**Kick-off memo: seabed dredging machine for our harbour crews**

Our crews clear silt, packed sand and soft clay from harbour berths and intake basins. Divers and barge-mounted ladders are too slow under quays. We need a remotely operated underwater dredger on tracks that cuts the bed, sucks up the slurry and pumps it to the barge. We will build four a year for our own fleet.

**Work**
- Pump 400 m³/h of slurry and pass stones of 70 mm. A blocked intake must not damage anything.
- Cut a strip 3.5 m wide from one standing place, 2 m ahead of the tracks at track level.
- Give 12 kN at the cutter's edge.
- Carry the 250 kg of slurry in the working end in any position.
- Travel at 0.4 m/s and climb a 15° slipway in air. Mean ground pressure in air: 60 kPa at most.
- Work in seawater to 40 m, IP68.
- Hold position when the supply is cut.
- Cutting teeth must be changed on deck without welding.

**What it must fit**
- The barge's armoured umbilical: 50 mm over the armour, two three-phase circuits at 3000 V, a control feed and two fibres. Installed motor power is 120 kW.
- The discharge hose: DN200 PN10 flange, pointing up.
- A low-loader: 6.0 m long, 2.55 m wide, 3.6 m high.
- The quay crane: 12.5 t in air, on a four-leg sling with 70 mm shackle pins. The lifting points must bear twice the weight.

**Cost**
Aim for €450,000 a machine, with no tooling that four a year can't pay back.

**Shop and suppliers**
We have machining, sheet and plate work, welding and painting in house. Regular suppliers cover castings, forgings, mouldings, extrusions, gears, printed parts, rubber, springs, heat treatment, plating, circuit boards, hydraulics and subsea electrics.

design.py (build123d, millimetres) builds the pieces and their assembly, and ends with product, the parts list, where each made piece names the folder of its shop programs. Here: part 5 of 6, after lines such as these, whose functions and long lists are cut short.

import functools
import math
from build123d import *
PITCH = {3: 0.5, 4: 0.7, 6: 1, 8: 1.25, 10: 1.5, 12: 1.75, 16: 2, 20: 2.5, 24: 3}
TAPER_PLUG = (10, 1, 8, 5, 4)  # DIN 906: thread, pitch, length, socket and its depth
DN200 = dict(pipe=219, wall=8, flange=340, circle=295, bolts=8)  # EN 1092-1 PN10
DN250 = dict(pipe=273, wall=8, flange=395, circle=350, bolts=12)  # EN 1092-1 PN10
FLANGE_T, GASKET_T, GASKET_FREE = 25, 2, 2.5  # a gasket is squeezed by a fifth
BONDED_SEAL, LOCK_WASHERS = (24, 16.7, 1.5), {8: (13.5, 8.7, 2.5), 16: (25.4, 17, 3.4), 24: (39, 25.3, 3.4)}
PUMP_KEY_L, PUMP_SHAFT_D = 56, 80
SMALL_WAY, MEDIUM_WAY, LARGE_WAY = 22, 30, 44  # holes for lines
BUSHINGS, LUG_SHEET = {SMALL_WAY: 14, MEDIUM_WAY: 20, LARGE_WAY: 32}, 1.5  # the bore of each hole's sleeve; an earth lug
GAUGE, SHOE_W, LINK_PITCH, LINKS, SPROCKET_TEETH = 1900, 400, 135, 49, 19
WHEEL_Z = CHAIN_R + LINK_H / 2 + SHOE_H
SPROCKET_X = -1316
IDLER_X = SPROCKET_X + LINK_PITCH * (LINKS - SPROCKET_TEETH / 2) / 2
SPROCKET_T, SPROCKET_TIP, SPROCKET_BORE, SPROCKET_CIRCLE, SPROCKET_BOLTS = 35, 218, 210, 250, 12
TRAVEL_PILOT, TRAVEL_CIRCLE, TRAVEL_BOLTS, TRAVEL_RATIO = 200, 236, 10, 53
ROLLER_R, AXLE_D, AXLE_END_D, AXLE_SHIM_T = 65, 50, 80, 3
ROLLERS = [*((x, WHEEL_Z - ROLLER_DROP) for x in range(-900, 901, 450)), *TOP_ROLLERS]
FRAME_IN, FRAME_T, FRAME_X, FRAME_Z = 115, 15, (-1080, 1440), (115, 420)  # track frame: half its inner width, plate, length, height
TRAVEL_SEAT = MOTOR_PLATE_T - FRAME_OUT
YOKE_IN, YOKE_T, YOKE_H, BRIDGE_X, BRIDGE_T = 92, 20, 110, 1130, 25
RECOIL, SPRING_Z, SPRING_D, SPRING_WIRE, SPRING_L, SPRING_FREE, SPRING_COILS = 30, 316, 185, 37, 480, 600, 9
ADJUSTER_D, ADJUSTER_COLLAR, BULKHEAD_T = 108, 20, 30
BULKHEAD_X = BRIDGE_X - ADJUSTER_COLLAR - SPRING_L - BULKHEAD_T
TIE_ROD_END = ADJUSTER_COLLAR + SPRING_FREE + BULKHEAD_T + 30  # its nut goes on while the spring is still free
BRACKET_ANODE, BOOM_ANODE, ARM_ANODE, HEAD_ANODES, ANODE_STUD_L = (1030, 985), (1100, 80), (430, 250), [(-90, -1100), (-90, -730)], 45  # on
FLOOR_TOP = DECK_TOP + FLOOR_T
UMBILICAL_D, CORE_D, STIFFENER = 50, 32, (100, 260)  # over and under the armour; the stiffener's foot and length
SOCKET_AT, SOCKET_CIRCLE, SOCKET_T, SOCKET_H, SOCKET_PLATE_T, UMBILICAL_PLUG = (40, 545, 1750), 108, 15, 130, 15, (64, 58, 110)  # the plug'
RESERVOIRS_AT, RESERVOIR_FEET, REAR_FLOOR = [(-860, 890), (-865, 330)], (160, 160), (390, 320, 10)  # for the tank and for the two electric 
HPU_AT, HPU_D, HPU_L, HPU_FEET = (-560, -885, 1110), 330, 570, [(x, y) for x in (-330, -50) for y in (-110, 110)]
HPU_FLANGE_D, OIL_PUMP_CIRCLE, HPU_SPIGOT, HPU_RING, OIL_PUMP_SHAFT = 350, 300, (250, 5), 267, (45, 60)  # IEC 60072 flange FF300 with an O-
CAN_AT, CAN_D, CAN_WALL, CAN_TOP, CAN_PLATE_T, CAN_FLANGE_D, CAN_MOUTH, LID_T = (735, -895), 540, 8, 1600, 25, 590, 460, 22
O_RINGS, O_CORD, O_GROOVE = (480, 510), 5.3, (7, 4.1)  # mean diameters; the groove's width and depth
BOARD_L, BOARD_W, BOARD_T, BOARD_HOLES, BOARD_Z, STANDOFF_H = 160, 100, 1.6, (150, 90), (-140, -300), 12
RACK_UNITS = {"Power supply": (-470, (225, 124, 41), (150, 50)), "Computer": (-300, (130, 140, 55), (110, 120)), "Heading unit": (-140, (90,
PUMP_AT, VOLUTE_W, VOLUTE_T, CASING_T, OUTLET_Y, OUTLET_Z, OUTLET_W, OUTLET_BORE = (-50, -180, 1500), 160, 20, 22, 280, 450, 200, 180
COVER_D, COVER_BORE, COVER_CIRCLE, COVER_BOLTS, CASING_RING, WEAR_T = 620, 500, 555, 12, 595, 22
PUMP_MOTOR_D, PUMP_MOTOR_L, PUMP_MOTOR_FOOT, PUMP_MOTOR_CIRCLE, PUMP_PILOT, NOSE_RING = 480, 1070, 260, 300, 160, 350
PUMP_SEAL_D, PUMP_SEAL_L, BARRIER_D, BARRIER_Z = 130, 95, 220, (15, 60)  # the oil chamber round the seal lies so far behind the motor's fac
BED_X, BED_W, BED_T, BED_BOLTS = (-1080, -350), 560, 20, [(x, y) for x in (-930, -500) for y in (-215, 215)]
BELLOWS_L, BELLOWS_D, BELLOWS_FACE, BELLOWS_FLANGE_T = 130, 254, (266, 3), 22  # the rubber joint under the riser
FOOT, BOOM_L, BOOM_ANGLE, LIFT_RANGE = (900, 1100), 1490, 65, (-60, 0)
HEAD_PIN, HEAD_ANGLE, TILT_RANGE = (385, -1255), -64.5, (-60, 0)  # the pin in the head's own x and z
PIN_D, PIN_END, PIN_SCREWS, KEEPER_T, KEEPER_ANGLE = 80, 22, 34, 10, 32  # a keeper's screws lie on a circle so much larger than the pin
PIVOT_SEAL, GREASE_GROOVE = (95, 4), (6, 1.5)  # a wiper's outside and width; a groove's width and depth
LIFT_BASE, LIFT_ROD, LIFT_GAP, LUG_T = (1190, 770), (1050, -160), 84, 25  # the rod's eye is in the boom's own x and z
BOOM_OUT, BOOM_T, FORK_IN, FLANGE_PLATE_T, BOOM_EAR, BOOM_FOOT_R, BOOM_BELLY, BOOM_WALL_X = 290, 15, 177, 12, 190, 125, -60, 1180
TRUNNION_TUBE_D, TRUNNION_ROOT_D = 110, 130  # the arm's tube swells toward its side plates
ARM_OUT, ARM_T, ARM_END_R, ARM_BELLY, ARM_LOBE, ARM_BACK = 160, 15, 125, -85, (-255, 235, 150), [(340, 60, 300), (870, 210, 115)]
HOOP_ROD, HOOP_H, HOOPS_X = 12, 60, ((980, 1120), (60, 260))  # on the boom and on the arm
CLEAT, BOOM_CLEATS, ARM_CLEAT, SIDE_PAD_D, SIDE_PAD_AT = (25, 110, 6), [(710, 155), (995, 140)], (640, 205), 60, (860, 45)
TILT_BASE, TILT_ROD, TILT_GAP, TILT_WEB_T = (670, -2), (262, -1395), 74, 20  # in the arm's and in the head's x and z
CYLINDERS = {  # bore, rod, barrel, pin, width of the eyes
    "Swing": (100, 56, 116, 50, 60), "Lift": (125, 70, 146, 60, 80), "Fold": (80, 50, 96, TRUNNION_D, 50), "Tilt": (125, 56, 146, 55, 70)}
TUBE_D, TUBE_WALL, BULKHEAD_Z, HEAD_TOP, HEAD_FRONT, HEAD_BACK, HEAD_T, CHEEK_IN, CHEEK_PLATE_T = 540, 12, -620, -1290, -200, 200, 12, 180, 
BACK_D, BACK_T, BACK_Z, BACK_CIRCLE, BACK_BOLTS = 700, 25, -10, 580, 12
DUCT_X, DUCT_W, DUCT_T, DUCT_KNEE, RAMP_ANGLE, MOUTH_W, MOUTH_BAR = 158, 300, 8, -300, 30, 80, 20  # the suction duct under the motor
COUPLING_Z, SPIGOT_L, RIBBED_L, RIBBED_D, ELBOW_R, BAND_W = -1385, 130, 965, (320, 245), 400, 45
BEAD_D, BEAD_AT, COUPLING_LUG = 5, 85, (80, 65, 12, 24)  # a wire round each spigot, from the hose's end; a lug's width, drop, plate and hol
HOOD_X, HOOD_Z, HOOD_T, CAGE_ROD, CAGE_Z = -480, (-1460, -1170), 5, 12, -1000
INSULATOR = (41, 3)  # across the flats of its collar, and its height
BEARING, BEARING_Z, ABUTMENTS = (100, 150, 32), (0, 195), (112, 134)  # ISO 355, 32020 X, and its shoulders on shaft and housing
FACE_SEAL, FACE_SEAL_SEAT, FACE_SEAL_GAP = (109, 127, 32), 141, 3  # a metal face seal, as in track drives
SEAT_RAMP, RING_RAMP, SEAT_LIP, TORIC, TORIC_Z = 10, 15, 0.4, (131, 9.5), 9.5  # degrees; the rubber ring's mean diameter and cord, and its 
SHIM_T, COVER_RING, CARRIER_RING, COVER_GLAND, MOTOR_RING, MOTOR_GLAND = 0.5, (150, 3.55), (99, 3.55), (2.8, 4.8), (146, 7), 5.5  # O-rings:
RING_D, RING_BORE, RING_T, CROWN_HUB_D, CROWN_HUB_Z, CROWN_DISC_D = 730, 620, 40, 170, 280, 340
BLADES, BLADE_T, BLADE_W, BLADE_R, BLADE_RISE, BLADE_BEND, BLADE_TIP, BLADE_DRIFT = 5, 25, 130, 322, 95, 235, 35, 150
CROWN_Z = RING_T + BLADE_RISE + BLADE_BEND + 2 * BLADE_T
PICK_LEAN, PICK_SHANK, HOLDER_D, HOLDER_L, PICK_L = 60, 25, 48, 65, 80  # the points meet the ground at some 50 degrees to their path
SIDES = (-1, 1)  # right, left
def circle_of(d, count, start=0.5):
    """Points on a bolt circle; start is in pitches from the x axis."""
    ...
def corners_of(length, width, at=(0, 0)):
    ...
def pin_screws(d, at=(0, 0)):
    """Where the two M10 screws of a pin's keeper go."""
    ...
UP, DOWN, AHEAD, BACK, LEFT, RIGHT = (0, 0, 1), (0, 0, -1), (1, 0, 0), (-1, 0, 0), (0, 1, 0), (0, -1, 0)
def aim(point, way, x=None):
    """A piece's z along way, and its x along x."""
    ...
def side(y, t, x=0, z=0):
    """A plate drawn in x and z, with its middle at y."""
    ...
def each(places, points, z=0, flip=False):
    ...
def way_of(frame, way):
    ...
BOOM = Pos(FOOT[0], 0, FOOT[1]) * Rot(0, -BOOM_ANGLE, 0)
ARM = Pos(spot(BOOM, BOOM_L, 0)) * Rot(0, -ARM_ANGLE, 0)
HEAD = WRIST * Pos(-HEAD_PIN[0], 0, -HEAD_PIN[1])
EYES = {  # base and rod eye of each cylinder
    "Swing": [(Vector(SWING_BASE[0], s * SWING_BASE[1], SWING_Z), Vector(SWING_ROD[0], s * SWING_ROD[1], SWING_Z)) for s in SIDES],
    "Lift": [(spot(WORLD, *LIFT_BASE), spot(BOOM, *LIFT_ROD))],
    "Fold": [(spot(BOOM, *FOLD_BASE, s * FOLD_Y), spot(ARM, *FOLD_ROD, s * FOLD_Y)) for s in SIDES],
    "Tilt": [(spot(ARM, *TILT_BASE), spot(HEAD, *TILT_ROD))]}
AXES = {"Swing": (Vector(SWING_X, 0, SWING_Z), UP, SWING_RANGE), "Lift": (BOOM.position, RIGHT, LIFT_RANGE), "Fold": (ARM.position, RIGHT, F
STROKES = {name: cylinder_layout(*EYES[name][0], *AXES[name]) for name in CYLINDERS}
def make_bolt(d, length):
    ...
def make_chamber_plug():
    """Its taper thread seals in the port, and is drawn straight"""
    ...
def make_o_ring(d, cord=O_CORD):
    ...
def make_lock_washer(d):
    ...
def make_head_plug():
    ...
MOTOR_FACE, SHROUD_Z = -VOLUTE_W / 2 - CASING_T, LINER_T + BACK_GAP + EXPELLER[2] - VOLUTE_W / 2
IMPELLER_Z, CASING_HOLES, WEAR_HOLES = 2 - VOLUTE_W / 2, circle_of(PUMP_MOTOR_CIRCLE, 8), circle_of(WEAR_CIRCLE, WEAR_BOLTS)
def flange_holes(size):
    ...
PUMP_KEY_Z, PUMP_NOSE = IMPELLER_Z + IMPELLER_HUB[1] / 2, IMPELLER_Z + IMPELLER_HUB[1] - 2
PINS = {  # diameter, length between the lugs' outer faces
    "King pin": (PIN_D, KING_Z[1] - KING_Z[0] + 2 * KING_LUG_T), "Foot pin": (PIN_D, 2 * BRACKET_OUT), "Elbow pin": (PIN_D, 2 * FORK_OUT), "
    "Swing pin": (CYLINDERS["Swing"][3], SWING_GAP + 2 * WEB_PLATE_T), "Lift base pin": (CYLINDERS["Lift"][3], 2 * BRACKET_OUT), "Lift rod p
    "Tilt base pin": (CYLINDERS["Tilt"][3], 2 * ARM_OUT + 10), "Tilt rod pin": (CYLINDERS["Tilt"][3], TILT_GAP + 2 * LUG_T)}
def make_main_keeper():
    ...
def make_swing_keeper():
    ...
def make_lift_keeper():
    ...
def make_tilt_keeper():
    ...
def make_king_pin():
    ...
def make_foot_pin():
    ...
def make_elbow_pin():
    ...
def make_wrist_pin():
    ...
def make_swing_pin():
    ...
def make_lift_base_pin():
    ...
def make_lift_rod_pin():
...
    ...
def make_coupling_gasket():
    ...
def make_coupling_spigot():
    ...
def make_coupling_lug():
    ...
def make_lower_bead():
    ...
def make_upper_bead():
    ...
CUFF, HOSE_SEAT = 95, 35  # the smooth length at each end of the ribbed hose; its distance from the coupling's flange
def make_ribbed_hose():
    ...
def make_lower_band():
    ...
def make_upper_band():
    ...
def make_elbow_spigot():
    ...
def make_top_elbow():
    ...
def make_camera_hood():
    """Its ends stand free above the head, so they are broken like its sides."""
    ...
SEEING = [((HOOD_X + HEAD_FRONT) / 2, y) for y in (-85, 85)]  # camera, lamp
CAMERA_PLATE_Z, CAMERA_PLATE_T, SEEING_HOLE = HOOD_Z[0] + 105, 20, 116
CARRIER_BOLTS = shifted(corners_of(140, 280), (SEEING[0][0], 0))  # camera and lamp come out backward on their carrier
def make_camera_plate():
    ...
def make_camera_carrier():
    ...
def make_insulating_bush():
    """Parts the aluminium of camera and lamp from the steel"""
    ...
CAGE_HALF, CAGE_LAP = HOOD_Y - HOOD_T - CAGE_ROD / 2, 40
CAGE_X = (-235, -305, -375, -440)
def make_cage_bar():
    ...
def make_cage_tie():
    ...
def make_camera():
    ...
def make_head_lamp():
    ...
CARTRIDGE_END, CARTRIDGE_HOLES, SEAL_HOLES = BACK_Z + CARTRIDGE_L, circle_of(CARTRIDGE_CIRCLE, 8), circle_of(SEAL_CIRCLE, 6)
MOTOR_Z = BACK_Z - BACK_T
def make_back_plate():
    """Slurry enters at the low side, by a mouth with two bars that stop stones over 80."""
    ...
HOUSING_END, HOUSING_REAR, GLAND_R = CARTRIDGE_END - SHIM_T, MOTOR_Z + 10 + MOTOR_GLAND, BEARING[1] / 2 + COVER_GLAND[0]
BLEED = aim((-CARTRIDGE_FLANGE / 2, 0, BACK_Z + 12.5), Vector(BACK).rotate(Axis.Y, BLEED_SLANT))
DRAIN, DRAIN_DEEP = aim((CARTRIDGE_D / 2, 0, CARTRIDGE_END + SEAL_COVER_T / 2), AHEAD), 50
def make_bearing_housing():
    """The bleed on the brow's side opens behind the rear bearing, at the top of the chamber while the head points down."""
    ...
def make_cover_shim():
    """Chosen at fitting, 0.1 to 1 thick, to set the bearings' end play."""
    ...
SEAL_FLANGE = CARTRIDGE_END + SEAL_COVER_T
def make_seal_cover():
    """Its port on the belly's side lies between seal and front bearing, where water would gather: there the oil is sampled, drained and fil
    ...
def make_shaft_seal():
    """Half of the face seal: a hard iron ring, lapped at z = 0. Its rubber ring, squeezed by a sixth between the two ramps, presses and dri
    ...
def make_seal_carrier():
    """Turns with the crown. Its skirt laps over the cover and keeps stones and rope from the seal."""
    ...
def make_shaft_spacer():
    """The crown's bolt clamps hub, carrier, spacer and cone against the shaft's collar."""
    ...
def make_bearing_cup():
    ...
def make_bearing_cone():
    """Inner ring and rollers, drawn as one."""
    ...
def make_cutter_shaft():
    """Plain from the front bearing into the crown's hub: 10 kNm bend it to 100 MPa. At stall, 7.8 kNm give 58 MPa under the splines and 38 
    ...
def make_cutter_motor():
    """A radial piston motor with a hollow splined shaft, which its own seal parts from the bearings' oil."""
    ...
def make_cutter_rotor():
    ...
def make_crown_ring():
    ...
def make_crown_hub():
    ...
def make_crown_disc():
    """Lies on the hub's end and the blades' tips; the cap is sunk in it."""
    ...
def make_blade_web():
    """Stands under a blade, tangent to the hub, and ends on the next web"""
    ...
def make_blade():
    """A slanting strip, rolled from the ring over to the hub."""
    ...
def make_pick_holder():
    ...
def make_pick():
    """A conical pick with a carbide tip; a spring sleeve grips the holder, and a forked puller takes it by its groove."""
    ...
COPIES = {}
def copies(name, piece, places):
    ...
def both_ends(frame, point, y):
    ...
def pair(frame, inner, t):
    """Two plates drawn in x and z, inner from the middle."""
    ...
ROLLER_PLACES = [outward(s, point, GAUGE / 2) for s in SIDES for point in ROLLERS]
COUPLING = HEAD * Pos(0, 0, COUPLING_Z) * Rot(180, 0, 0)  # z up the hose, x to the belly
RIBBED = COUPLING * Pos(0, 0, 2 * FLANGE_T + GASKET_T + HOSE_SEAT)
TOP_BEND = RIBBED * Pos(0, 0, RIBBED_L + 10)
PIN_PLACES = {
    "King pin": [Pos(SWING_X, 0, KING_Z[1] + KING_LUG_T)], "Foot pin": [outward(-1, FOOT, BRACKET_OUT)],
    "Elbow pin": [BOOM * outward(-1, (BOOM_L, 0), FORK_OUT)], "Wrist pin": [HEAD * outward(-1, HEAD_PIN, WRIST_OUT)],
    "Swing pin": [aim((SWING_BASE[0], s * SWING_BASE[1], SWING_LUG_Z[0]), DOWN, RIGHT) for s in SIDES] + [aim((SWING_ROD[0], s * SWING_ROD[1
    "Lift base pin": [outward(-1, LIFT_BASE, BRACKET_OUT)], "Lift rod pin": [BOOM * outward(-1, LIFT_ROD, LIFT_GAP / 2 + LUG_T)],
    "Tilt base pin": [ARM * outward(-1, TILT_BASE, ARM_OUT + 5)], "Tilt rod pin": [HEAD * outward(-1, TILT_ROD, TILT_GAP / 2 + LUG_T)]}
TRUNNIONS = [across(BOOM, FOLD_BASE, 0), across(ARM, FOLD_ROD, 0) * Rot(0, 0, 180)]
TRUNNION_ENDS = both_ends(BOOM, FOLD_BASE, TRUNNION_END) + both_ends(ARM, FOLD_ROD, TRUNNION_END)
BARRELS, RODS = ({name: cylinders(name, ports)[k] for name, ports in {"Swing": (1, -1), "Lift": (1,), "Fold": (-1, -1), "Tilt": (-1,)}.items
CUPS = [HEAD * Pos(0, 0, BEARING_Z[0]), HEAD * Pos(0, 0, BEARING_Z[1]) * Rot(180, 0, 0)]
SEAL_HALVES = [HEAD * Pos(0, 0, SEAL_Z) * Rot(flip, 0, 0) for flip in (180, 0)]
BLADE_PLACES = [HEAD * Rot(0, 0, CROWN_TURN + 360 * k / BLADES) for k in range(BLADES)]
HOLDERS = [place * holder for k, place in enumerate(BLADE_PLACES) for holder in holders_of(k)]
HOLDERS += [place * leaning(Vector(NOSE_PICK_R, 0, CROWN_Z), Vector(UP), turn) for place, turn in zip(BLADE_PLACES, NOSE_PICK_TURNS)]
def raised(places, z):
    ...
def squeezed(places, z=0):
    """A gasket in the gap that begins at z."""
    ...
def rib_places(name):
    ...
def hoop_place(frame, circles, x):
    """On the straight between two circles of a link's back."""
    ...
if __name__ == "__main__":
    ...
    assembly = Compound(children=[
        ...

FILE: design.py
        *copies("Boom lug", make_boom_lug(), pair(BOOM, LIFT_GAP / 2, LUG_T)),  # Boom lug
        *copies("Elbow boss", make_elbow_boss(), both_ends(BOOM, (BOOM_L, 0), FORK_IN)),  # Elbow boss
        *copies("Boom cross tube", make_boom_cross_tube(), TRUNNIONS[:1]),  # Boom cross tube
        *copies("Arm cross tube", make_arm_cross_tube(), TRUNNIONS[1:]),  # Arm cross tube
        *copies("Trunnion", make_trunnion(), TRUNNIONS),  # Trunnion
        *copies("Trunnion screw", make_bolt(10, 30), [place * TRUNNION_LOCK * Pos(0, 0, TRUNNION_R + 30 - TRUNNION_TUBE_D / 2) for place in TRUNNIONS]),  # Trunnion screw
        *copies("Trunnion cap", make_trunnion_cap(), TRUNNION_ENDS),  # Trunnion cap
        *copies("Trunnion washer", make_lock_washer(16), raised(TRUNNION_ENDS, 10)),  # Trunnion washer
        *copies("Trunnion bolt", make_bolt(16, 40), raised(TRUNNION_ENDS, 10 + LOCK_WASHERS[16][2])),  # Trunnion bolt
        *copies("Arm side", make_arm_side(), pair(ARM, ARM_IN, ARM_T)),  # Arm side
        *copies("Arm back", make_arm_back(), [ARM]),  # Arm back
        *copies("Arm belly", make_arm_belly(), raised([ARM], ARM_BELLY + 10)),  # Arm belly
        *copies("Arm wall", make_arm_wall(), [ARM * aim((ARM_WALL_X, 0, 0), AHEAD)]),  # Arm wall
        *copies("Tilt web", make_tilt_web(), pair(ARM, TILT_GAP / 2, TILT_WEB_T)),  # Tilt web
        *copies("Tilt boss", make_tilt_boss(), both_ends(ARM, TILT_BASE, TILT_GAP / 2 + TILT_WEB_T)),  # Tilt boss
        *copies("Hose hoop", make_hose_hoop(), [hoop_place(BOOM, inset(BOOM_BACK[:2], 10), x) for x in HOOPS_X[0]] + [hoop_place(ARM, ARM_TOP[2:], x) for x in HOOPS_X[1]]),  # Hose hoop
        *copies("Side cleat", make_side_cleat(), [place for at in BOOM_CLEATS for place in both_ends(BOOM, at, BOOM_OUT)] + both_ends(ARM, ARM_CLEAT, ARM_OUT)),  # Side cleat
        *copies("Side pad", make_side_pad(), both_ends(BOOM, SIDE_PAD_AT, BOOM_OUT)),  # Side pad
        *copies("King pin", make_king_pin(), PIN_PLACES["King pin"]),  # King pin
        *copies("Foot pin", make_foot_pin(), PIN_PLACES["Foot pin"]),  # Foot pin
        *copies("Elbow pin", make_elbow_pin(), PIN_PLACES["Elbow pin"]),  # Elbow pin
        *copies("Wrist pin", make_wrist_pin(), PIN_PLACES["Wrist pin"]),  # Wrist pin
        *copies("Swing pin", make_swing_pin(), PIN_PLACES["Swing pin"]),  # Swing pin
        *copies("Lift base pin", make_lift_base_pin(), PIN_PLACES["Lift base pin"]),  # Lift base pin
        *copies("Lift rod pin", make_lift_rod_pin(), PIN_PLACES["Lift rod pin"]),  # Lift rod pin
        *copies("Tilt base pin", make_tilt_base_pin(), PIN_PLACES["Tilt base pin"]),  # Tilt base pin
        *copies("Tilt rod pin", make_tilt_rod_pin(), PIN_PLACES["Tilt rod pin"]),  # Tilt rod pin
        *copies("Main keeper", make_main_keeper(), [place for name in ("King pin", "Foot pin", "Elbow pin", "Wrist pin") for place in PIN_PLACES[name]]),  # Main keeper

        *copies("Swing keeper", make_swing_keeper(), PIN_PLACES["Swing pin"]),  # Swing keeper
        *copies("Lift keeper", make_lift_keeper(), PIN_PLACES["Lift base pin"] + PIN_PLACES["Lift rod pin"]),  # Lift keeper
        *copies("Tilt keeper", make_tilt_keeper(), PIN_PLACES["Tilt base pin"] + PIN_PLACES["Tilt rod pin"]),  # Tilt keeper
        *copies("Pin screw", make_bolt(10, 25), [p for name, places in PIN_PLACES.items() for p in each(places, pin_screws(PINS[name][0]), KEEPER_T)]),  # Pin screw
        *copies("Swing barrel", make_swing_barrel(), BARRELS["Swing"]),  # Swing barrel
        *copies("Swing rod", make_swing_rod(), RODS["Swing"]),  # Swing rod
        *copies("Lift barrel", make_lift_barrel(), BARRELS["Lift"]),  # Lift barrel
        *copies("Lift rod", make_lift_rod(), RODS["Lift"]),  # Lift rod
        *copies("Fold barrel", make_fold_barrel(), BARRELS["Fold"]),  # Fold barrel
        *copies("Fold rod", make_fold_rod(), RODS["Fold"]),  # Fold rod
        *copies("Tilt barrel", make_tilt_barrel(), BARRELS["Tilt"]),  # Tilt barrel
        *copies("Tilt rod", make_tilt_rod(), RODS["Tilt"]),  # Tilt rod
        *copies("Head tube", make_head_tube(), raised([HEAD], BULKHEAD_Z + BULKHEAD_PLATE_T)),  # Head tube
        *copies("Head flange", make_head_flange(), raised([HEAD], TUBE_END)),  # Head flange
        *copies("Head bulkhead", make_head_bulkhead(), raised([HEAD], BULKHEAD_Z)),  # Head bulkhead
        *copies("Duct roof", make_duct_roof(), [HEAD]),  # Duct roof
        *copies("Duct side", make_duct_side(), pair(HEAD, DUCT_W / 2, DUCT_T)),  # Duct side
        *copies("Duct ramp", make_duct_ramp(), [HEAD * Pos(RAMP_X, 0, DUCT_FOOT) * Rot(0, RAMP_ANGLE - 90, 0)]),  # Duct ramp
        *copies("Head gusset", make_head_gusset(), [HEAD * Rot(0, 0, a) * side(0, HEAD_T, TUBE_D / 2, BULKHEAD_Z + BULKHEAD_PLATE_T) for a in (-28, 0, 28)]),  # Head gusset
        *copies("Head cheek", make_head_cheek(), pair(HEAD, CHEEK_IN, CHEEK_PLATE_T)),  # Head cheek
        *copies("Long rib", make_long_rib(), rib_places("Long rib")),  # Long rib
        *copies("Short rib", make_short_rib(), rib_places("Short rib")),  # Short rib
        *copies("Head wall", make_head_wall(), [HEAD * aim((x, 0, 0), AHEAD) for x in (HEAD_FRONT, HEAD_BACK)]),  # Head wall
        *copies("Head top", make_head_top(), raised([HEAD], HEAD_TOP)),  # Head top
        *copies("Head pipe", make_head_pipe(), raised([HEAD], COUPLING_Z)),  # Head pipe
        *copies("Head pipe flange", make_head_pipe_flange(), [COUPLING]),  # Head pipe flange
        *copies("Tilt lug", make_tilt_lug(), pair(HEAD, TILT_GAP / 2, LUG_T)),  # Tilt lug
        *copies("Wrist boss", make_wrist_boss(), both_ends(HEAD, HEAD_PIN, FORK_IN)),  # Wrist boss
        *copies("Head plug", make_head_plug(), [HEAD * place for place in head_plugs()]),  # Head plug
        *copies("Camera hood", make_camera_hood(), [HEAD * Pos(0, 0, sum(HOOD_Z) / 2) * Rot(-90, 0, 0)]),  # Camera hood
        *copies("Camera plate", make_camera_plate(), raised([HEAD], CAMERA_PLATE_Z)),  # Camera plate
        *copies("Camera carrier", make_camera_carrier(), raised([HEAD], CAMERA_PLATE_Z - CAMERA_PLATE_T)),  # Camera carrier
        *copies("Carrier bolt", make_bolt(12, 35), each([HEAD], CARRIER_BOLTS, CAMERA_PLATE_Z - CAMERA_PLATE_T, flip=True)),  # Carrier bolt
        *copies("Cage bar", make_cage_bar(), [HEAD * aim((x, 0, HOOD_Z[1]), AHEAD) for x in CAGE_X]),  # Cage bar
        *copies("Cage tie", make_cage_tie(), [HEAD * aim((CAGE_X[-1] - CAGE_ROD, s * CAGE_HALF * 0.7, CAGE_Z + CAGE_ROD), AHEAD) for s in (-1, 0, 1)]),  # Cage tie
        *copies("Insulating bush", make_insulating_bush(), each([HEAD], SEEING, CAMERA_PLATE_Z)),  # Insulating bush
        *copies("Camera", make_camera(), each([HEAD], SEEING[:1], CAMERA_PLATE_Z + INSULATOR[1])),  # Camera
        *copies("Head lamp", make_head_lamp(), each([HEAD], SEEING[1:], CAMERA_PLATE_Z + INSULATOR[1])),  # Head lamp
        *copies("Coupling gasket", make_coupling_gasket(), squeezed([COUPLING], FLANGE_T)),  # Coupling gasket
        *copies("Coupling flange", make_coupling_flange(), raised([COUPLING], FLANGE_T + GASKET_T)),  # Coupling flange
        *copies("Coupling spigot", make_coupling_spigot(), raised([COUPLING], 2 * FLANGE_T + GASKET_T)),  # Coupling spigot
        *copies("Coupling lug", make_coupling_lug(), pair(COUPLING * Pos(0, 0, 2 * FLANGE_T + GASKET_T), DN250["flange"] / 2, COUPLING_LUG[2])),  # Coupling lug
        *copies("Lower bead", make_lower_bead(), raised([RIBBED], BEAD_AT)),  # Lower bead
        *copies("Coupling bolt", make_bolt(20, 50), each([COUPLING], flange_holes(DN250), 2 * FLANGE_T + GASKET_T)),  # Coupling bolt
        *copies("Ribbed hose", make_ribbed_hose(), [RIBBED]),  # Ribbed hose
        *copies("Lower band", make_lower_band(), [RIBBED * Pos(0, 0, 25) * Rot(0, 0, 230)]),  # Lower band
        *copies("Upper band", make_upper_band(), [RIBBED * Pos(0, 0, RIBBED_L - 25 - BAND_W) * Rot(0, 0, 230)]),  # Upper band
        *copies("Elbow spigot", make_elbow_spigot(), raised([RIBBED], RIBBED_L - CUFF)),  # Elbow spigot
        *copies("Upper bead", make_upper_bead(), raised([RIBBED], RIBBED_L - BEAD_AT)),  # Upper bead
        *copies("Top elbow", make_top_elbow(), [TOP_BEND]),  # Top elbow
        *copies("Back plate", make_back_plate(), raised([HEAD], MOTOR_Z)),  # Back plate
        *copies("Back plate bolt", make_bolt(16, 45), each([HEAD], circle_of(BACK_CIRCLE, BACK_BOLTS), BACK_Z)),  # Back plate bolt
        *copies("Bearing housing", make_bearing_housing(), [HEAD]),  # Bearing housing
        *copies("Housing bolt", make_bolt(16, 75), each([HEAD], CARTRIDGE_HOLES, BACK_Z + 25)),  # Housing bolt
        *copies("Bearing cup", make_bearing_cup(), CUPS),  # Bearing cup
        *copies("Bearing cone", make_bearing_cone(), CUPS),  # Bearing cone
        *copies("Cutter shaft", make_cutter_shaft(), [HEAD]),  # Cutter shaft
        *copies("Motor O-ring", make_o_ring(sum(MOTOR_RING), MOTOR_RING[1]), raised([HEAD], HOUSING_REAR - MOTOR_GLAND / 2)),  # Motor O-ring
        *copies("Cover O-ring", make_o_ring(sum(COVER_RING), COVER_RING[1]), raised([HEAD], HOUSING_END - COVER_GLAND[1] / 2)),  # Cover O-ring
        *copies("Cover shim", make_cover_shim(), raised([HEAD], HOUSING_END)),  # Cover shim
        *copies("Seal cover", make_seal_cover(), [HEAD]),  # Seal cover
        *copies("Chamber plug", make_chamber_plug(), [HEAD * BLEED, HEAD * DRAIN]),  # Chamber plug
        *copies("Shaft seal", make_shaft_seal(), SEAL_HALVES),  # Shaft seal
        *copies("Seal toric", make_o_ring(*TORIC), raised(SEAL_HALVES, TORIC_Z)),  # Seal toric
        *copies("Shaft spacer", make_shaft_spacer(), raised([HEAD], BEARING_Z[1])),  # Shaft spacer
        *copies("Seal carrier", make_seal_carrier(), [HEAD]),  # Seal carrier
        *copies("Carrier O-ring", make_o_ring(sum(CARRIER_RING), CARRIER_RING[1]), raised([HEAD], CROWN_HUB_Z - COVER_GLAND[1] / 2)),  # Carrier O-ring
        *copies("Seal cover bolt", make_bolt(10, 35), each([HEAD], SEAL_HOLES, SEAL_FLANGE)),  # Seal cover bolt
        *copies("Cutter motor", make_cutter_motor(), [HEAD]),  # Cutter motor
        *copies("Cutter rotor", make_cutter_rotor(), raised([HEAD], MOTOR_Z)),  # Cutter rotor
        *copies("Crown ring", make_crown_ring(), [HEAD]),  # Crown ring
        *copies("Crown hub", make_crown_hub(), raised([HEAD], CROWN_HUB_Z)),  # Crown hub
        *copies("Crown disc", make_crown_disc(), raised([HEAD], CROWN_Z - BLADE_T)),  # Crown disc
        *copies("Blade", make_blade(), BLADE_PLACES),  # Blade
        *copies("Blade web", make_blade_web(), [place * side((CROWN_HUB_D + BLADE_T) / 2, BLADE_T) for place in BLADE_PLACES]),  # Blade web
        *copies("Pick holder", make_pick_holder(), HOLDERS),  # Pick holder
        *copies("Pick", make_pick(), raised(HOLDERS, HOLDER_L)),  # Pick
    ])

    # ============================================================ the product
    YELLOW, BLACK, RED, BLUE, BRIGHT = "#eda50f paint", "#1c1c1e paint", "#b3202a paint", "#1f4f8f paint", "stainless steel"
    S355, CRMO, WEAR_STEEL = "structural steel S355", "alloy steel 42CrMo4", "wear steel 450 HB"

    def listed(text):
        return [name.strip() for name in text.split(",")]

    def named(text):
        """Copies by name: "Bush" is all of them, "Bush-3" one, "Bush-3..4" a run."""
        out = []
        for item in listed(text):
            name, _, run = item.rpartition("-") if item[-1].isdigit() else (item, "", f"1..{len(COPIES[item])}")
            out += [f"{name}-{k}" for k in range(int(run.split("..")[0]), int(run.split("..")[-1]) + 1)]
        return out

    def shape(copy):
        name, _, k = copy.rpartition("-")
        return COPIES[name][int(k) - 1]

    def made(text, finish, material=S355):
        return {name: {"folder": name.lower().replace(" ", "_"), "material": material, "finish": finish} for name in listed(text)}

    def standard(size, text, finish=BRIGHT):
        return {name: {"bought": size, "finish": finish} for name in listed(text)}

    def unit(bought, finish, kg=None, material="steel", threads=()):
        return {"bought": bought, "finish": finish, "material": material, **({"grams": round(kg * 1000)} if kg else {}), **({"threads": list(threads)} if threads else {})}

    def thread(d, start, end, male=False, pitch=None):
        return {"male": male, "d": d, "pitch": pitch or PITCH[d], "from": list(start), "to": list(end)}

    def taps(d, points, z0, z1):
        return [thread(d, (x, y, z0), (x, y, z1)) for x, y in points]

    def stud(d, length=19, pitch=None):
        return [thread(d, (0, 0, 0), (0, 0, -length), True, pitch)]

    def axle_taps(half):
        return [thread(20, (0, 0, s * half), (0, 0, s * (half - 35))) for s in SIDES]

    def cylinder_units(name, kg):
        bore, rod_d, _, pin_d, _ = CYLINDERS[name]
        sold = f"hydraulic cylinder {bore}/{rod_d} x {STROKES[name]['stroke']}, sealed and greased eye ends for {pin_d} mm pins, 210 bar, subsea, with holding valve and position sensor"
        return {f"{name} barrel": unit(sold, BLACK, 0.6 * kg), f"{name} rod": unit(sold, "chrome", 0.4 * kg)}

    TRAVEL_UNIT = f"track travel unit: axial piston motor 63 cc, spring brake and two-stage planetary gearbox {TRAVEL_RATIO}:1, 10 kNm, with a speed sensor on CAN"
    ROLLER, IDLER = "track roller, sealed and oil-filled, for 135 pitch", "track idler, sealed and oil-filled, for 135 pitch"
    PUMP_MOTOR = "submersible oil-filled motor 3000 V 75 kW, 980 rpm, with a compensator port and a separate seal chamber"
    CUTTER_MOTOR, TAPER = "radial piston hydraulic motor 2.5 l a turn, 210 bar, sealed hollow shaft with spline DIN 5480 N95 x 2.5 x 36 and an oil port behind it", "taper roller bearing 32020 X, 100 x 150 x 32"
    BELLOWS = f"rubber expansion joint DN200 PN10, {BELLOWS_L} long, wear-lined, with swivel flanges"
    ARMOUR_END = f"flanged armour termination for a {UMBILICAL_D} mm umbilical, working load 100 kN, with polyurethane bend stiffener"

    pieces = {
        **made("Outer track plate, Inner track plate, Track roof, Middle roof, Motor plate, Motor gusset, Track rib, Spring bulkhead, Yoke guide, Cross beam, Pedestal, Pedestal pad, Yoke arm, Yoke bridge", BLACK),
        **made("Sprocket, Blade, Duct roof, Duct side, Duct ramp", BLACK, WEAR_STEEL), **made("Recoil spring", BLACK, "spring steel"), **made("Track hatch", "grey paint"),
        **made("Deck pad, Outer rail, Rear rail, Front rail, Inner rail, Wing tube, Cross tube, King beam, Keel tube, King post, Lower king lug, Upper king lug, Right floor, Left floor, Rear floor", YELLOW),
        **made("Tower post, Tower side tube, Tower end tube, Tower slat, Tower cap, Anchor wall, Swing anchor, Shelf post, Shelf rail, Shelf, Bed post, Motor bed, Box stand, Box base, Screw boss, Socket plate", YELLOW),
        **made("Top base, Top web, Top cross web, Top rib, Top plate, Lifting eye, Eye cheek, Funnel, Collar skirt, Collar, Mast foot, Mast tube", YELLOW),
        **made("Tank floor, Tank wrapper, Tank face, Tank back, Tank frame, Manhole ring, Manhole cover, Guard stay, Guard ring, Box flange, Box wrapper, Box side", YELLOW),
        **made("Canister bottom, Canister shell, Bracket side, Left bracket side, Bracket rib, Bracket back, Bracket web, Lift lug, Bracket beam, King tube, Coupling flange, Coupling spigot, Coupling lug, Lower bead, Riser, Suction spool", YELLOW),
        **made("Main keeper, Swing keeper, Lift keeper, Tilt keeper", BLACK),
        **made("Canister lid, Canister flange, Shaft cap, Crown cap, Trunnion cap, Cover shim, Wear shim, Axle shim, Thrust washer", BRIGHT, "stainless steel 316"), **made("Rack, Rack cheek", "aluminium", "aluminium 5052-H32"), **made("Valve board", "green plastic", "FR4"),
        **made("Manhole gasket, Box gasket, Bank gasket, Pipe gasket, Coupling gasket, Hand hole gasket", "black rubber", "rubber NBR"),
        **made("Outlet flange, Pump cover, Impeller hub", BLUE), **made("Casing back, Casing front, Volute, Volute tongue, Back liner, Wear plate, Back shroud, Expeller rib, Vane, Front shroud", BLUE, WEAR_STEEL),
        **made("Hand hole neck, Hand hole flange, Discharge flange, Riser collar, Riser steady, Plug boss, Eye pad, Shelf knee, Bracket gusset", YELLOW),
        **made("Pipe flange, Foot tube, Arm tube, Boom side, Boom back, Boom belly, Boom wall, Fork plate, Fork cap, Boom lug, Elbow boss, Arm side, Arm back, Arm belly, Arm wall, Tilt web, Tilt boss", BLACK),
        **made("Hose hoop, Boom cross tube, Arm cross tube, Side cleat, Side pad, Long rib, Short rib, Cage tie, Upper bead", BLACK),
        **made("Head tube, Head flange, Head bulkhead, Head gusset, Head cheek, Head wall, Head top, Head pipe, Head pipe flange, Tilt lug, Wrist boss, Camera hood, Camera plate, Camera carrier, Cage bar", BLACK),
        **made("Elbow spigot, Back plate, Bearing housing, Crown hub, Crown disc, Blade web", BLACK), **made("Seal cover, Seal carrier", BLACK, "stainless steel 316"),
        **made("Shaft spacer", "steel", CRMO), **made("Crown ring", RED), **made("Pick holder", RED, WEAR_STEEL),
        **made(", ".join(PINS), "chrome", CRMO), **made("Trunnion, Cutter shaft", "chrome", CRMO), **made("Bush", "bronze", "phosphor bronze"),
        **standard("ISO4017 M6x12", "Rack bolt"), **standard("ISO4017 M8x12", "Earth screw"), **standard("ISO4017 M8x20", "Manhole bolt", YELLOW), **standard("ISO4017 M8x25", "Box bolt", YELLOW),
        **standard("ISO4017 M10x16", "Hatch bolt"), **standard("ISO4017 M10x25", "Pin screw"), **standard("ISO4017 M10x30", "Socket bolt, Trunnion screw"), **standard("ISO4017 M10x35", "Seal cover bolt"), **standard("ISO4017 M10x55", "Bank bolt"),
        **standard("ISO4017 M12x25", "Mast bolt, Tank bolt"), **standard("ISO4017 M12x30", "Power unit bolt, Reservoir bolt"), **standard("ISO4017 M12x35", "Carrier bolt, Canister foot bolt"),
        **standard("ISO4017 M12x45", "Anode bolt, Lid bolt"), **standard("ISO4017 M16x35", "Steady bolt"),
        **standard("ISO4017 M16x40", "Trunnion bolt, Hand hole bolt"), **standard("ISO4017 M16x45", "Back plate bolt, Cover bolt, Armour bolt"), **standard("ISO4017 M16x50", "Oil pump bolt"),
        **standard("ISO4017 M16x55", "Sprocket bolt, Travel bolt", BLACK), **standard("ISO4017 M16x75", "Housing bolt"), **standard("ISO4017 M20x40", "Top bolt"),
        **standard("ISO4017 M20x45", "Roller bolt, Deck bolt", BLACK), **standard("ISO4017 M20x50", "Idler bolt", BLACK), **standard("ISO4017 M20x50", "Bed bolt, Outlet bolt, Hose bolt, Coupling bolt"),
        **standard("ISO4017 M20x75", "Riser bolt"), **standard("ISO4017 M20x90", "Discharge bolt"), **standard("ISO4017 M24x50", "Shaft bolt"),
        **standard("ISO4032 M12", "Anode nut"), **standard("ISO4032 M20", "Riser nut"), **standard("ISO4032 M24", "Adjuster nut"),
        **standard("ISO4762 M4x8", "Unit screw"), **standard("ISO4762 M3x6", "Board screw"),
        **standard(f"ORING {O_RINGS[0] - O_CORD:g}x{O_CORD}", "Inner O-ring", "black rubber"), **standard(f"ORING {O_RINGS[1] - O_CORD:g}x{O_CORD}", "Outer O-ring", "black rubber"),
        **standard("ORING {}x{}".format(*COVER_RING), "Cover O-ring", "black rubber"), **standard("ORING {}x{}".format(*MOTOR_RING), "Motor O-ring", "black rubber"),
        **standard("ORING {}x{}".format(*CARRIER_RING), "Carrier O-ring", "black rubber"), **standard(f"ORING {NOSE_RING - O_CORD:g}x{O_CORD}", "Nose O-ring", "black rubber"),
        **standard(f"ORING {CASING_RING - O_CORD:g}x{O_CORD}", "Casing O-ring", "black rubber"), **standard(f"ORING {HPU_RING - O_CORD:g}x{O_CORD}", "Spigot O-ring", "black rubber"),
        "Track": unit(f"track chain, {LINKS} links of {LINK_PITCH} pitch, with padded shoes {SHOE_W} wide", "#202022 paint", 560),
        "Track adjuster": unit("grease track adjuster with tie rod", BLACK, 28, threads=[*stud(24, 24), thread(24, (0, 0, ADJUSTER_COLLAR + SPRING_L), (0, 0, TIE_ROD_END), True)]),
        "Idler axle": unit(IDLER, BLACK, threads=axle_taps(YOKE_IN - AXLE_SHIM_T)), "Idler wheel": unit(IDLER, BLACK),
        "Roller axle": unit(ROLLER, BLACK, threads=axle_taps(FRAME_IN - AXLE_SHIM_T)), "Roller shell": unit(ROLLER, BLACK),
        "Travel motor": unit(TRAVEL_UNIT, BLACK, 48, threads=taps(16, circle_of(TRAVEL_CIRCLE, TRAVEL_BOLTS), TRAVEL_SEAT, -72)), "Travel rotor": unit(TRAVEL_UNIT, "steel", 9),
        "Travel hub": unit(TRAVEL_UNIT, BLACK, 38, threads=taps(16, circle_of(SPROCKET_CIRCLE, SPROCKET_BOLTS), -SPROCKET_T / 2, -42)),
        "Anode": unit("zinc disc anode 150 x 30", "zinc", material="zinc"),
        "Anode stud": unit(f"drawn-arc weld stud ISO 13918 PD M12 x {ANODE_STUD_L}", "steel", material="mild steel S235", threads=[thread(12, (0, 0, 12), (0, 0, ANODE_STUD_L), True)]),
        "Lead cleat": unit("weld-on cable cleat with a split rubber insert", BLACK, 0.4, "mild steel S235"),
        "Eye bolt": unit("eye bolt M16, short shank", YELLOW, threads=stud(16)),
        "Beacon": unit("acoustic positioning beacon 24 V 5 W", YELLOW, 2, "aluminium", stud(24, 24)),
        "Top lamp": unit("subsea LED lamp 24 V 30 W on a stand", BLACK, 1.8, "aluminium", stud(16)),
        "Armour grip": unit(ARMOUR_END, BRIGHT, 9, "stainless steel"), "Bend stiffener": unit(ARMOUR_END, "black rubber", 1, "TPU"),
        "Umbilical socket": unit("subsea hybrid socket, two three-phase circuits 3000 V 25 A, with earth, control feed and two fibres", BRIGHT, 4, "stainless steel",
                                 [thread(UMBILICAL_PLUG[0], (0, 0, SOCKET_H), (0, 0, 70), pitch=2)]),
        "Umbilical plug": unit("subsea hybrid plug, two three-phase circuits 3000 V 25 A, with earth, control feed and two fibres", BRIGHT, 3, "stainless steel", stud(*UMBILICAL_PLUG[:2], 2)),
        "Compensator": unit("spring-loaded oil compensator 2.5 l, 0.5 bar, with fill and bleed couplings", YELLOW, 8, "aluminium", stud(24, 24)),
        "Reservoir": unit("spring-loaded oil compensator 13 l, 0.5 bar, port G 1 1/4, with fill and bleed couplings and a 0.8 bar relief valve", BLACK, 28, "aluminium", taps(12, corners_of(*RESERVOIR_FEET), 0, 24)),
        "Suction strainer": unit("weld-in socket G 2 with suction strainer, 200 l/min", "steel", 2.2), "Drain socket": unit("weld-in socket G 3/4", "steel", 0.3),
        "Return filter": unit("weld-in socket G 1 with return filter element, 10 micron, 170 l/min", "steel", 1.8), "Reservoir socket": unit("weld-in socket G 1 1/4", "steel", 0.5),
        "Tank relief": unit("relief valve M24, opens at 0.8 bar, 30 l/min, with a sealing ring", BRIGHT, 0.4, "stainless steel", stud(24, 24)),
        "Earth lug": unit("ring cable lug M8, tinned", "zinc", material="copper"), "Bonded seal": unit("bonded seal M16, 16.7 x 24 x 1.5, nitrile, 400 bar", BRIGHT, material="stainless steel"),
        **{name: unit(f"wedge-locking washer pair M{d}", BRIGHT, material="stainless steel") for name, d in (("Earth washer", 8), ("Trunnion washer", 16), ("Shaft washer", 24))},
        **{name: unit(f"split rubber grommet for a {d} mm hole, bore {BUSHINGS[d]}", "black rubber", material="rubber NBR") for name, d in (("Small bushing", SMALL_WAY), ("Medium bushing", MEDIUM_WAY), ("Large bushing", LARGE_WAY))},
        "Head plug": unit("screw plug DIN910 M20x1.5, hexagon head", BLACK, threads=stud(20, 14, 1.5)),
        "Oil plug": unit("screw plug DIN910 M12x1.5, hexagon head, with a sealing ring", YELLOW, material="stainless steel", threads=stud(12, 12, 1.5)),
        "Boom valves": unit("load-sensing proportional valve bank, 5 sections, 24 V 1 A coils, 120 l/min, with relief valves and pressure sensor, on a stainless port plate", BRIGHT, 52),
        "Travel valves": unit("load-sensing proportional valve bank, 2 sections, 24 V 1 A coils, 170 l/min, with brake release, on a stainless port plate", BRIGHT, 35),
        "Terminations": unit("terminal block, 6 poles 3000 V 63 A, with control terminals, fibre splice tray and sealed penetrators", "grey plastic", 12, "bakelite"),
        "Power motor": unit("submersible oil-filled motor 3000 V 45 kW, 1470 rpm, with a compensator port, a recessed flange FF300 and a socket DIN 5480 N45 for the pump", YELLOW, 290, threads=taps(16, circle_of(OIL_PUMP_CIRCLE, 4), 0, -30)
                            + [thread(12, (y, FLOOR_TOP - HPU_AT[2], x), (y, FLOOR_TOP - HPU_AT[2] + 24, x)) for x, y in HPU_FEET]),
        "Oil pump": unit("load-sensing axial piston pump 112 cc, 210 bar, limited to 45 kW, spigot flange FF300, shaft DIN 5480 W45, with a shuttle valve for two sense lines, case drain and oil temperature sensor", BRIGHT, 75),
        "Lid connector": unit("subsea bulkhead connector with keyed plug, 16 pins, 300 V 10 A", BRIGHT, 0.9, "stainless steel", stud(20, LID_T)),
        "Feed connector": unit("subsea hybrid bulkhead connector with keyed plug, 2 single-mode fibres and 4 pins, 600 V 10 A", BRIGHT, 1.3, "stainless steel", stud(24, LID_T)),
        "Depth gauge": unit("pressure transmitter 0 to 10 bar, 24 V, 4 to 20 mA, with a sealing ring", BRIGHT, 0.15, "stainless steel", stud(12, 12)),
        **{name: unit(sold, finish, kg, "aluminium", taps(4, corners_of(*RACK_UNITS[name][2]), 0, 8)) for name, sold, finish, kg in [
            ("Power supply", "enclosed power supply 24 V 600 W, 25 A, 225 x 124 x 41", "aluminium", 1), ("Computer", "fanless computer 24 V 25 W with CAN, fibre modem and leak probe", "dark grey paint", 1.6),
            ("Heading unit", "gyro and accelerometer unit 24 V 4 W", "orange paint", 0.4)]},
        "Standoff": unit("hexagon standoff M3 x 12, male and female", "brass", material="brass", threads=[*stud(3, 6), thread(3, (0, 0, STANDOFF_H), (0, 0, STANDOFF_H - 8))]),
        "Pump motor": unit(PUMP_MOTOR, BLUE, 660, "cast iron", taps(16, CASING_HOLES, MOTOR_FACE, MOTOR_FACE - 32)
                           + [thread(20, (y, -PUMP_MOTOR_FOOT, x - PUMP_AT[0]), (y, 36 - PUMP_MOTOR_FOOT, x - PUMP_AT[0])) for x, y in BED_BOLTS]),
        "Pump rotor": unit(PUMP_MOTOR, "steel", 290, threads=taps(24, [(0, 0)], PUMP_NOSE, PUMP_NOSE - 45)),
        "Pump seal": unit(f"double mechanical seal cartridge {PUMP_SHAFT_D} x {PUMP_SEAL_D} x {PUMP_SEAL_L} for barrier oil, silicon carbide faces, 10 bar either way", BRIGHT, 4.5, "stainless steel"),
        "Casing bolt": unit("countersunk socket screw M16 x 60, A4-80", BRIGHT, material="stainless steel", threads=[thread(16, (0, 0, -16), (0, 0, -60), True)]),
        "Pump key": unit(f"parallel key DIN6885 A 20 x 12 x {PUMP_KEY_L}", "steel"),
        "Vacuum valve": unit("spring-loaded vacuum relief valve DN150 PN6 for seawater, opens at 0.6 bar, with an inlet guard", BLUE, 24, "stainless steel"),
        "Suction gauge": unit("subsea pressure transmitter, -3 to 1 bar against the sea, flush diaphragm M12x1.5, 24 V, 4 to 20 mA, with a sealing ring", BRIGHT, 0.3, "stainless steel", stud(12, 12, 1.5)),
        "Riser bellows": unit(BELLOWS, "black rubber", 2, "rubber NR"), "Bellows flange": unit(BELLOWS, "zinc steel"),
        "Suction elbow": unit("butt-weld bend DN200, 60 degrees, R305, EN 10253", YELLOW, material="mild steel S235"),
        "Top elbow": unit("butt-weld bend DN200, 60 degrees, R400, EN 10253", "#3a3f46 paint", material="mild steel S235"),
        "Hose end": unit("built-in flange DN200 PN10 of a dredge suction hose", "zinc steel", threads=taps(20, flange_holes(DN200), 0, FLANGE_T)),
        "Ribbed hose": unit("wire-reinforced suction bellows hose DN250 to DN200, 965 long, stretches to 1200", "black rubber", 32, "rubber NR"),
        "Lower band": unit("heavy hose clamp 320", BRIGHT, material="stainless steel"), "Upper band": unit("heavy hose clamp 245", BRIGHT, material="stainless steel"),
        "Grease nipple": {**unit("grease nipple M10x1, DIN 71412 A, straight", "zinc steel", None, "zinc steel", [thread(10, (0, 0, -5.5), (0, 0, 0), True, 1)]), "grams": 6.1},
        "Pivot seal": unit("pin wiper seal {} x {} x {}, steel case with nitrile lip".format(PIN_D, *PIVOT_SEAL), "black rubber", 0.02, "rubber NBR"),
        **cylinder_units("Swing", 36), **cylinder_units("Lift", 66), **cylinder_units("Fold", 38), **cylinder_units("Tilt", 42),
        "Camera": unit("subsea camera 24 V 6 W", BLACK, 1.5, "aluminium", stud(16)), "Head lamp": unit("subsea LED lamp 24 V 30 W", BRIGHT, 1.4, "aluminium", stud(16)),
        "Insulating bush": unit("insulating reducer M24 to M16, glass-filled polyamide", "black plastic", None, "PA6-GF30", [*stud(24, CAMERA_PLATE_T), thread(16, (0, 0, INSULATOR[1]), (0, 0, -CAMERA_PLATE_T))]),
        "Chamber plug": unit("taper screw plug DIN906 M10x1, stainless A4, hexagon socket 5", BRIGHT, 0.004, "stainless steel", stud(TAPER_PLUG[0], TAPER_PLUG[2], TAPER_PLUG[1])),
        "Bearing cup": unit(TAPER, "ground steel", 0.6, "bearing steel 100Cr6"), "Bearing cone": unit(TAPER, "ground steel", 1.3, "bearing steel 100Cr6"),
        "Shaft seal": unit("metal face seal {} x {} x {}, chilled iron ring, one half".format(*FACE_SEAL), "ground steel", 0.25, "cast iron"),
        "Seal toric": unit(f"nitrile toric ring of that face seal, cord {TORIC[1]}", "black rubber", material="rubber NBR"),
        "Cutter motor": unit(CUTTER_MOTOR, BLACK, 68, "cast iron", taps(16, CARTRIDGE_HOLES, MOTOR_Z, MOTOR_Z - 32)), "Cutter rotor": unit(CUTTER_MOTOR, "steel", 30),
        "Pick": unit("conical pick, carbide tip, 25 mm shank with spring sleeve", RED)}

    # ------------------------------------------------------------ what moves
    HANDS = {"right": 1, "left": 2}

    IDLER_SHIMS = {k: f"Axle shim-{2 * (len(ROLLER_PLACES) + k) - 1}..{2 * (len(ROLLER_PLACES) + k)}" for k in HANDS.values()}
    CROWN = "Crown ring, Crown hub, Crown disc, Blade, Blade web, Pick holder, Pick"
    bodies = {
        "frame": [],
        "bracket": named("Bracket side, Left bracket side, Bracket rib, Bracket gusset, Bracket back, Bracket web, Lift lug, Bracket beam, King tube, Bush-1..2, Pivot seal-1..2, Grease nipple-1, Foot pin, Lift base pin, Swing pin-3..4,"
                         "Main keeper-2, Swing keeper-3..4, Lift keeper-1, Pin screw-3..4, Pin screw-13..18, Thrust washer-3..4, Anode-9, Anode stud-1, Anode nut-1"),
        "boom": named("Boom side, Boom back, Boom belly, Boom wall, Fork plate, Fork cap, Boom lug, Elbow boss, Foot tube, Bush-3..4, Pivot seal-3..4, Grease nipple-2, Boom cross tube, Trunnion-1, Trunnion screw-1, Trunnion cap-1..2, Trunnion washer-1..2, Trunnion bolt-1..2,"
                      "Hose hoop-1..2, Side cleat-1..4, Side pad, Elbow pin, Lift rod pin, Main keeper-3, Lift keeper-2, Pin screw-5..6, Pin screw-19..20, Thrust washer-5..6, Anode-10, Anode stud-2, Anode nut-2"),
        "arm": named("Arm side, Arm back, Arm belly, Arm wall, Tilt web, Tilt boss, Hose hoop-3..4, Arm tube, Bush-5..8, Pivot seal-5..8, Grease nipple-3..4,"
                     "Side cleat-5..6, Arm cross tube, Trunnion-2, Trunnion screw-2, Trunnion cap-3..4, Trunnion washer-3..4, Trunnion bolt-3..4, Tilt base pin, Tilt keeper-1, Pin screw-21..22,"
                     "Anode-11, Anode stud-3, Anode nut-3"),
        "head": named("Head tube, Head flange, Head bulkhead, Head gusset, Head cheek, Head wall, Head top, Head pipe, Head pipe flange, Tilt lug, Wrist boss, Head plug, Wrist pin, Tilt rod pin,"
                      "Main keeper-4, Tilt keeper-2, Pin screw-7..8, Large bushing, Medium bushing, Small bushing-4..5, Cover shim, Cover O-ring, Motor O-ring,"
                      "Duct roof, Duct side, Duct ramp, Long rib, Short rib, Cage tie, Coupling lug, Lower bead, Upper bead, Thrust washer-7..8, Anode-12..13, Anode stud-4..5, Anode nut-4..5, Insulating bush, Chamber plug, Seal toric-1,"
                      "Pin screw-23..24, Camera hood, Camera plate, Camera carrier, Carrier bolt, Cage bar, Camera, Head lamp, Coupling gasket, Coupling flange, Coupling spigot, Coupling bolt, Ribbed hose, Lower band, Upper band, Elbow spigot,"
                      "Top elbow, Pipe flange-3, Pipe gasket-2, Hose end-2, Hose bolt-9..16, Back plate, Back plate bolt, Bearing housing, Housing bolt, Bearing cup, Seal cover, Shaft seal-1, Seal cover bolt, Cutter motor"),
        "cutter": named(f"Cutter shaft, Bearing cone, Shaft spacer, Seal carrier, Carrier O-ring, Shaft seal-2, Seal toric-2, Cutter rotor, Crown cap-1, Shaft washer-2, Shaft bolt-2, {CROWN}"),
        "impeller": named("Pump rotor, Pump key, Impeller hub, Back shroud, Expeller rib, Vane, Front shroud, Shaft cap-1, Shaft washer-1, Shaft bolt-1")}

    def hinge(name, on, moves, at, axis, limits=None, **more):
        return {"name": name, "type": "hinge", "on": on, "moves": moves, "at": at, "axis": axis, **({"range": limits} if limits else {}), **more}

    CUTTING = {"lift": -24, "fold": 42, "tilt": -10}  # the crown at the floor, ahead of the tracks
    # The controller holds the swing within 18 degrees while the boom stands within 8 degrees of its top: there the folded arm's lobe lies beside the top plate.
    joints = [
        hinge("swing", "frame", "bracket", *AXES["Swing"], after=CUTTING),
        hinge("lift", "bracket", "boom", *AXES["Lift"], after={"fold": 50}), hinge("fold", "boom", "arm", *AXES["Fold"]),
        hinge("tilt", "arm", "head", *AXES["Tilt"], after={"lift": -12, "fold": 70}),
        hinge("cutter", "head", "cutter", HEAD.position, way_of(HEAD, UP)), hinge("pump", "frame", "impeller", PUMP_AT, AHEAD)]
    stops, loops, couples, springs = [], [], [], []

    for kind, on, to in (("Swing", "frame", "bracket"), ("Lift", "bracket", "boom"), ("Fold", "boom", "arm"), ("Tilt", "arm", "head")):
        for k, (base, eye) in enumerate(EYES[kind], 1):
            name, pair_of, travel = f"{kind.lower()} cylinder {k}", [f"{kind} barrel-{k}", f"{kind} rod-{k}"], STROKES[kind]
            limits = [travel["closed"] - travel["posed"], travel["closed"] + travel["stroke"] - travel["posed"]]
            bodies[f"{name} barrel"], bodies[f"{name} rod"] = pair_of[:1], pair_of[1:]
            joints += [hinge(f"{name} pivot", on, f"{name} barrel", base, AXES[kind][1]),
                       {"name": name, "type": "slide", "on": f"{name} barrel", "moves": f"{name} rod", "at": eye, "axis": (eye - base).normalized(), "range": limits}]
            stops += [{"joint": name, "at": end, "between": pair_of} for end in limits]
            loops.append({"between": [f"{name} rod", to], "at": eye, "axis": AXES[kind][1]})

    for (hand, k), s in zip(HANDS.items(), SIDES):
        y, bolts, two = s * GAUGE / 2, f"{(k - 1) * SPROCKET_BOLTS + 1}..{k * SPROCKET_BOLTS}", f"{2 * k - 1}..{2 * k}"
        bodies[f"{hand} sprocket"], bodies[f"{hand} rotor"] = named(f"Travel hub-{k}, Sprocket-{k}, Sprocket bolt-{bolts}"), [f"Travel rotor-{k}"]
        bodies[f"{hand} yoke"], bodies[f"{hand} idler"] = named(f"Yoke arm-{two}, Yoke bridge-{k}, Track adjuster-{k}, Adjuster nut-{k}, Adjuster nut-{k + 2}, Idler axle-{k}, Idler bolt-{two}, {IDLER_SHIMS[k]}"), [f"Idler wheel-{k}"]
        joints += [hinge(f"{hand} track", "frame", f"{hand} sprocket", (SPROCKET_X, y, WHEEL_Z), LEFT), hinge(f"{hand} rotor", "frame", f"{hand} rotor", (SPROCKET_X, y, WHEEL_Z), LEFT),
                   {"name": f"{hand} recoil", "type": "slide", "on": "frame", "moves": f"{hand} yoke", "at": (IDLER_X, y, WHEEL_Z), "axis": AHEAD, "range": [-RECOIL, 0]},
                   hinge(f"{hand} idler", f"{hand} yoke", f"{hand} idler", (IDLER_X, y, WHEEL_Z), LEFT)]
        stops += [{"joint": f"{hand} recoil", "at": 0, "between": [f"Adjuster nut-{k}", f"Spring bulkhead-{k}"]}, {"joint": f"{hand} recoil", "at": -RECOIL, "between": [f"Track adjuster-{k}", f"Spring bulkhead-{k}"]}]
        springs.append({"copy": f"Recoil spring-{k}", "from": ["frame", [BULKHEAD_X + BULKHEAD_T, y, SPRING_Z]], "to": [f"{hand} yoke", [BRIDGE_X - ADJUSTER_COLLAR, y, SPRING_Z]]})
        couples += [{"follows": f"{hand} rotor", "drive": f"{hand} track", "ratio": -TRAVEL_RATIO, "between": [f"Travel rotor-{k}", f"Travel hub-{k}"], "unit": True},
                    {"follows": f"{hand} idler", "drive": f"{hand} track", "between": [f"Idler wheel-{k}", f"Sprocket-{k}"], "belt": f"Track-{k}"}]
        for n, (x, z) in enumerate(ROLLERS, 1):
            bodies[f"{hand} roller {n}"] = [f"Roller shell-{(k - 1) * len(ROLLERS) + n}"]
            joints.append(hinge(f"{hand} roller {n}", "frame", f"{hand} roller {n}", (x, y, z), LEFT))

    # Torques at 210 bar, less friction, the way that lifts: rated on a cylinder's shortest lever, peak on its longest. The brake of a cylinder is its holding valve.
    # The pump gives 165 l/min, and full pressure up to 115: both tracks at 0.5 m/s take 156, the cutter at 30 rpm 75 and the swing 18.
    # The cutter's rated torque pushes the crown aside with 14 kN: in the cutting pose that asks 52 kNm of the swing and 29 of the tilt, which has 35 there.
    # Both swing and both fold cylinders work in parallel, and their drive names one of each
    drives = [
        *({"joint": f"{hand} track", "by": [f"Travel motor-{k}", f"Travel rotor-{k}"], "rated": 8000, "peak": 10000, "speed": 140, "brake": True} for hand, k in HANDS.items()),
        {"joint": "swing", "by": ["Swing barrel-1", "Swing rod-1"], "rated": 57000, "peak": 67000, "speed": 5, "brake": True},
        {"joint": "lift", "by": ["Lift barrel-1", "Lift rod-1"], "rated": 88000, "peak": 108000, "speed": 5, "brake": True},
        {"joint": "fold", "by": ["Fold barrel-1", "Fold rod-1"], "rated": 35000, "peak": 157000, "speed": 8, "brake": True},
        {"joint": "tilt", "by": ["Tilt barrel-1", "Tilt rod-1"], "rated": 26500, "peak": 35500, "speed": 8, "brake": True},
        {"joint": "cutter", "by": ["Cutter motor-1", "Cutter rotor-1"], "rated": 6500, "peak": 7800, "speed": 180},
        {"joint": "pump", "by": ["Pump motor-1", "Pump rotor-1"], "rated": 730, "peak": 1500, "speed": 5880}]

    # ------------------------------------------------------------ what is joined
    # Screws are class 10.9 from M16 up, and A4-80 below. Those without a locking washer are set with threadlocker, which has no join here
    # The seats of anodes and earth lugs are left bare. Each link has its own anodes, since greased pivots carry no current; the crown is a wear part and has none.
    # Lid and canister bear 50 m of water.
    box_of = functools.cache(lambda copy: shape(copy).bounding_box(optimal=False))

    def meet(a, b):
        p, q = box_of(a), box_of(b)
        return all(lo < hi + 1 for lo, hi in zip((*p.min, *q.min), (*q.max, *p.max))) and shape(a).distance_to(shape(b)) < 0.6

    def joined(how, table):
        """Each copy of a key with those copies of its value that it meets."""
        return [[a, b, how] for first, others in table.items() for a in named(first) for b in named(others) if meet(a, b)]

    joins = joined("weld", {  # MAG fillet welds
        "Outer track plate, Inner track plate": "Track roof, Middle roof, Track rib, Spring bulkhead, Yoke guide", "Inner track plate": "Motor plate, Cross beam",
        "Motor gusset": "Motor plate, Outer track plate", "Track roof, Middle roof": "Track rib, Spring bulkhead", "Pedestal": "Cross beam, Pedestal pad", "Yoke bridge": "Yoke arm",
        "Outer rail": "Rear rail, Front rail, Wing tube, Shelf post", "Inner rail": "Rear rail, Front rail, Wing tube, Cross tube, King beam, Deck pad, Tower post", "Keel tube": "Cross tube, King beam",
        "King beam": "King post, Lower king lug, Deck pad", "Cross tube": "Deck pad", "King post": "Upper king lug", "Right floor, Left floor": "Wing tube, Outer rail",
        "Anchor wall": "Inner rail, Tower post, Swing anchor", "Tower post": "Tower side tube, Tower slat, Shelf rail, Socket plate, Lead cleat", "Tower side tube": "Tower end tube, Tower cap", "Tower end tube": "Tower cap", "Shelf rail": "Shelf post, Shelf",
        "Bed post": "Rear rail, Cross tube, Motor bed", "Box stand": "Shelf, Left floor, Box base", "Screw boss": "Left floor, Tank wrapper, Tank back, Mast tube", "Mast foot": "Mast tube",
        "Rear floor": "Rear rail, Cross tube", "Tank frame": "Tank floor, Tank wrapper, Tank face, Tank back", "Anode stud": "Left bracket side, Boom side, Arm side, Head cheek",
        "Top base": "Top web, Top cross web, Top rib, Funnel", "Top web": "Top cross web, Top rib", "Top plate": "Top web, Top cross web, Lifting eye, Eye pad, Collar skirt", "Lifting eye": "Eye cheek, Eye pad", "Collar": "Collar skirt, Funnel",
        "Tank wrapper, Tank floor": "Tank face, Tank back", "Tank wrapper": "Tank floor, Manhole ring, Guard stay", "Tank face": "Manhole ring", "Tank floor": "Suction strainer, Return filter, Drain socket, Reservoir socket", "Guard ring": "Guard stay",
        "Box wrapper": "Box side, Box flange", "Box flange": "Box side", "Canister shell": "Canister bottom, Canister flange", "Rack": "Rack cheek",
        "Plug boss": "Tank wrapper, Manhole cover, Box wrapper, Box side, Suction spool", "Shelf knee": "Shelf post, Shelf rail", "Bracket gusset": "Bracket side, Left bracket side, Bracket rib",
        "Casing back, Casing front, Outlet flange": "Volute, Volute tongue", "Outlet flange": "Casing back, Casing front", "Volute": "Volute tongue",
        "Back shroud": "Impeller hub, Vane, Expeller rib", "Front shroud": "Vane", "Suction spool": "Pump cover, Hand hole neck", "Hand hole neck": "Hand hole flange",
        "Suction elbow": "Suction spool, Pipe flange", "Riser": "Pipe flange, Discharge flange, Riser collar", "Top elbow": "Elbow spigot, Pipe flange", "Coupling flange": "Coupling spigot",
        "Bracket back": "Bracket web, Lift lug", "Bracket web": "King tube", "Bracket side, Left bracket side": "Bracket back, Bracket rib, Bracket beam", "Bracket beam": "Lift lug",
        "Boom side": "Boom back, Boom belly, Boom wall, Foot tube, Boom cross tube, Elbow boss, Fork cap", "Fork plate": "Boom wall, Elbow boss, Fork cap", "Boom belly": "Boom lug, Boom wall",
        "Arm side": "Arm back, Arm belly, Arm wall, Arm tube, Arm cross tube, Tilt boss, Hose hoop", "Tilt web": "Arm belly, Arm back, Tilt boss", "Arm wall": "Arm belly", "Boom back": "Boom wall, Hose hoop",
        "Head tube": "Head flange, Head bulkhead, Head gusset", "Head bulkhead": "Head cheek, Head wall, Head pipe, Head gusset", "Head cheek": "Head wall, Head top, Wrist boss, Camera hood",
        "Head pipe": "Head top, Head pipe flange", "Tilt lug": "Head top, Head wall, Head bulkhead", "Head top": "Head wall", "Camera hood": "Camera plate, Cage bar",
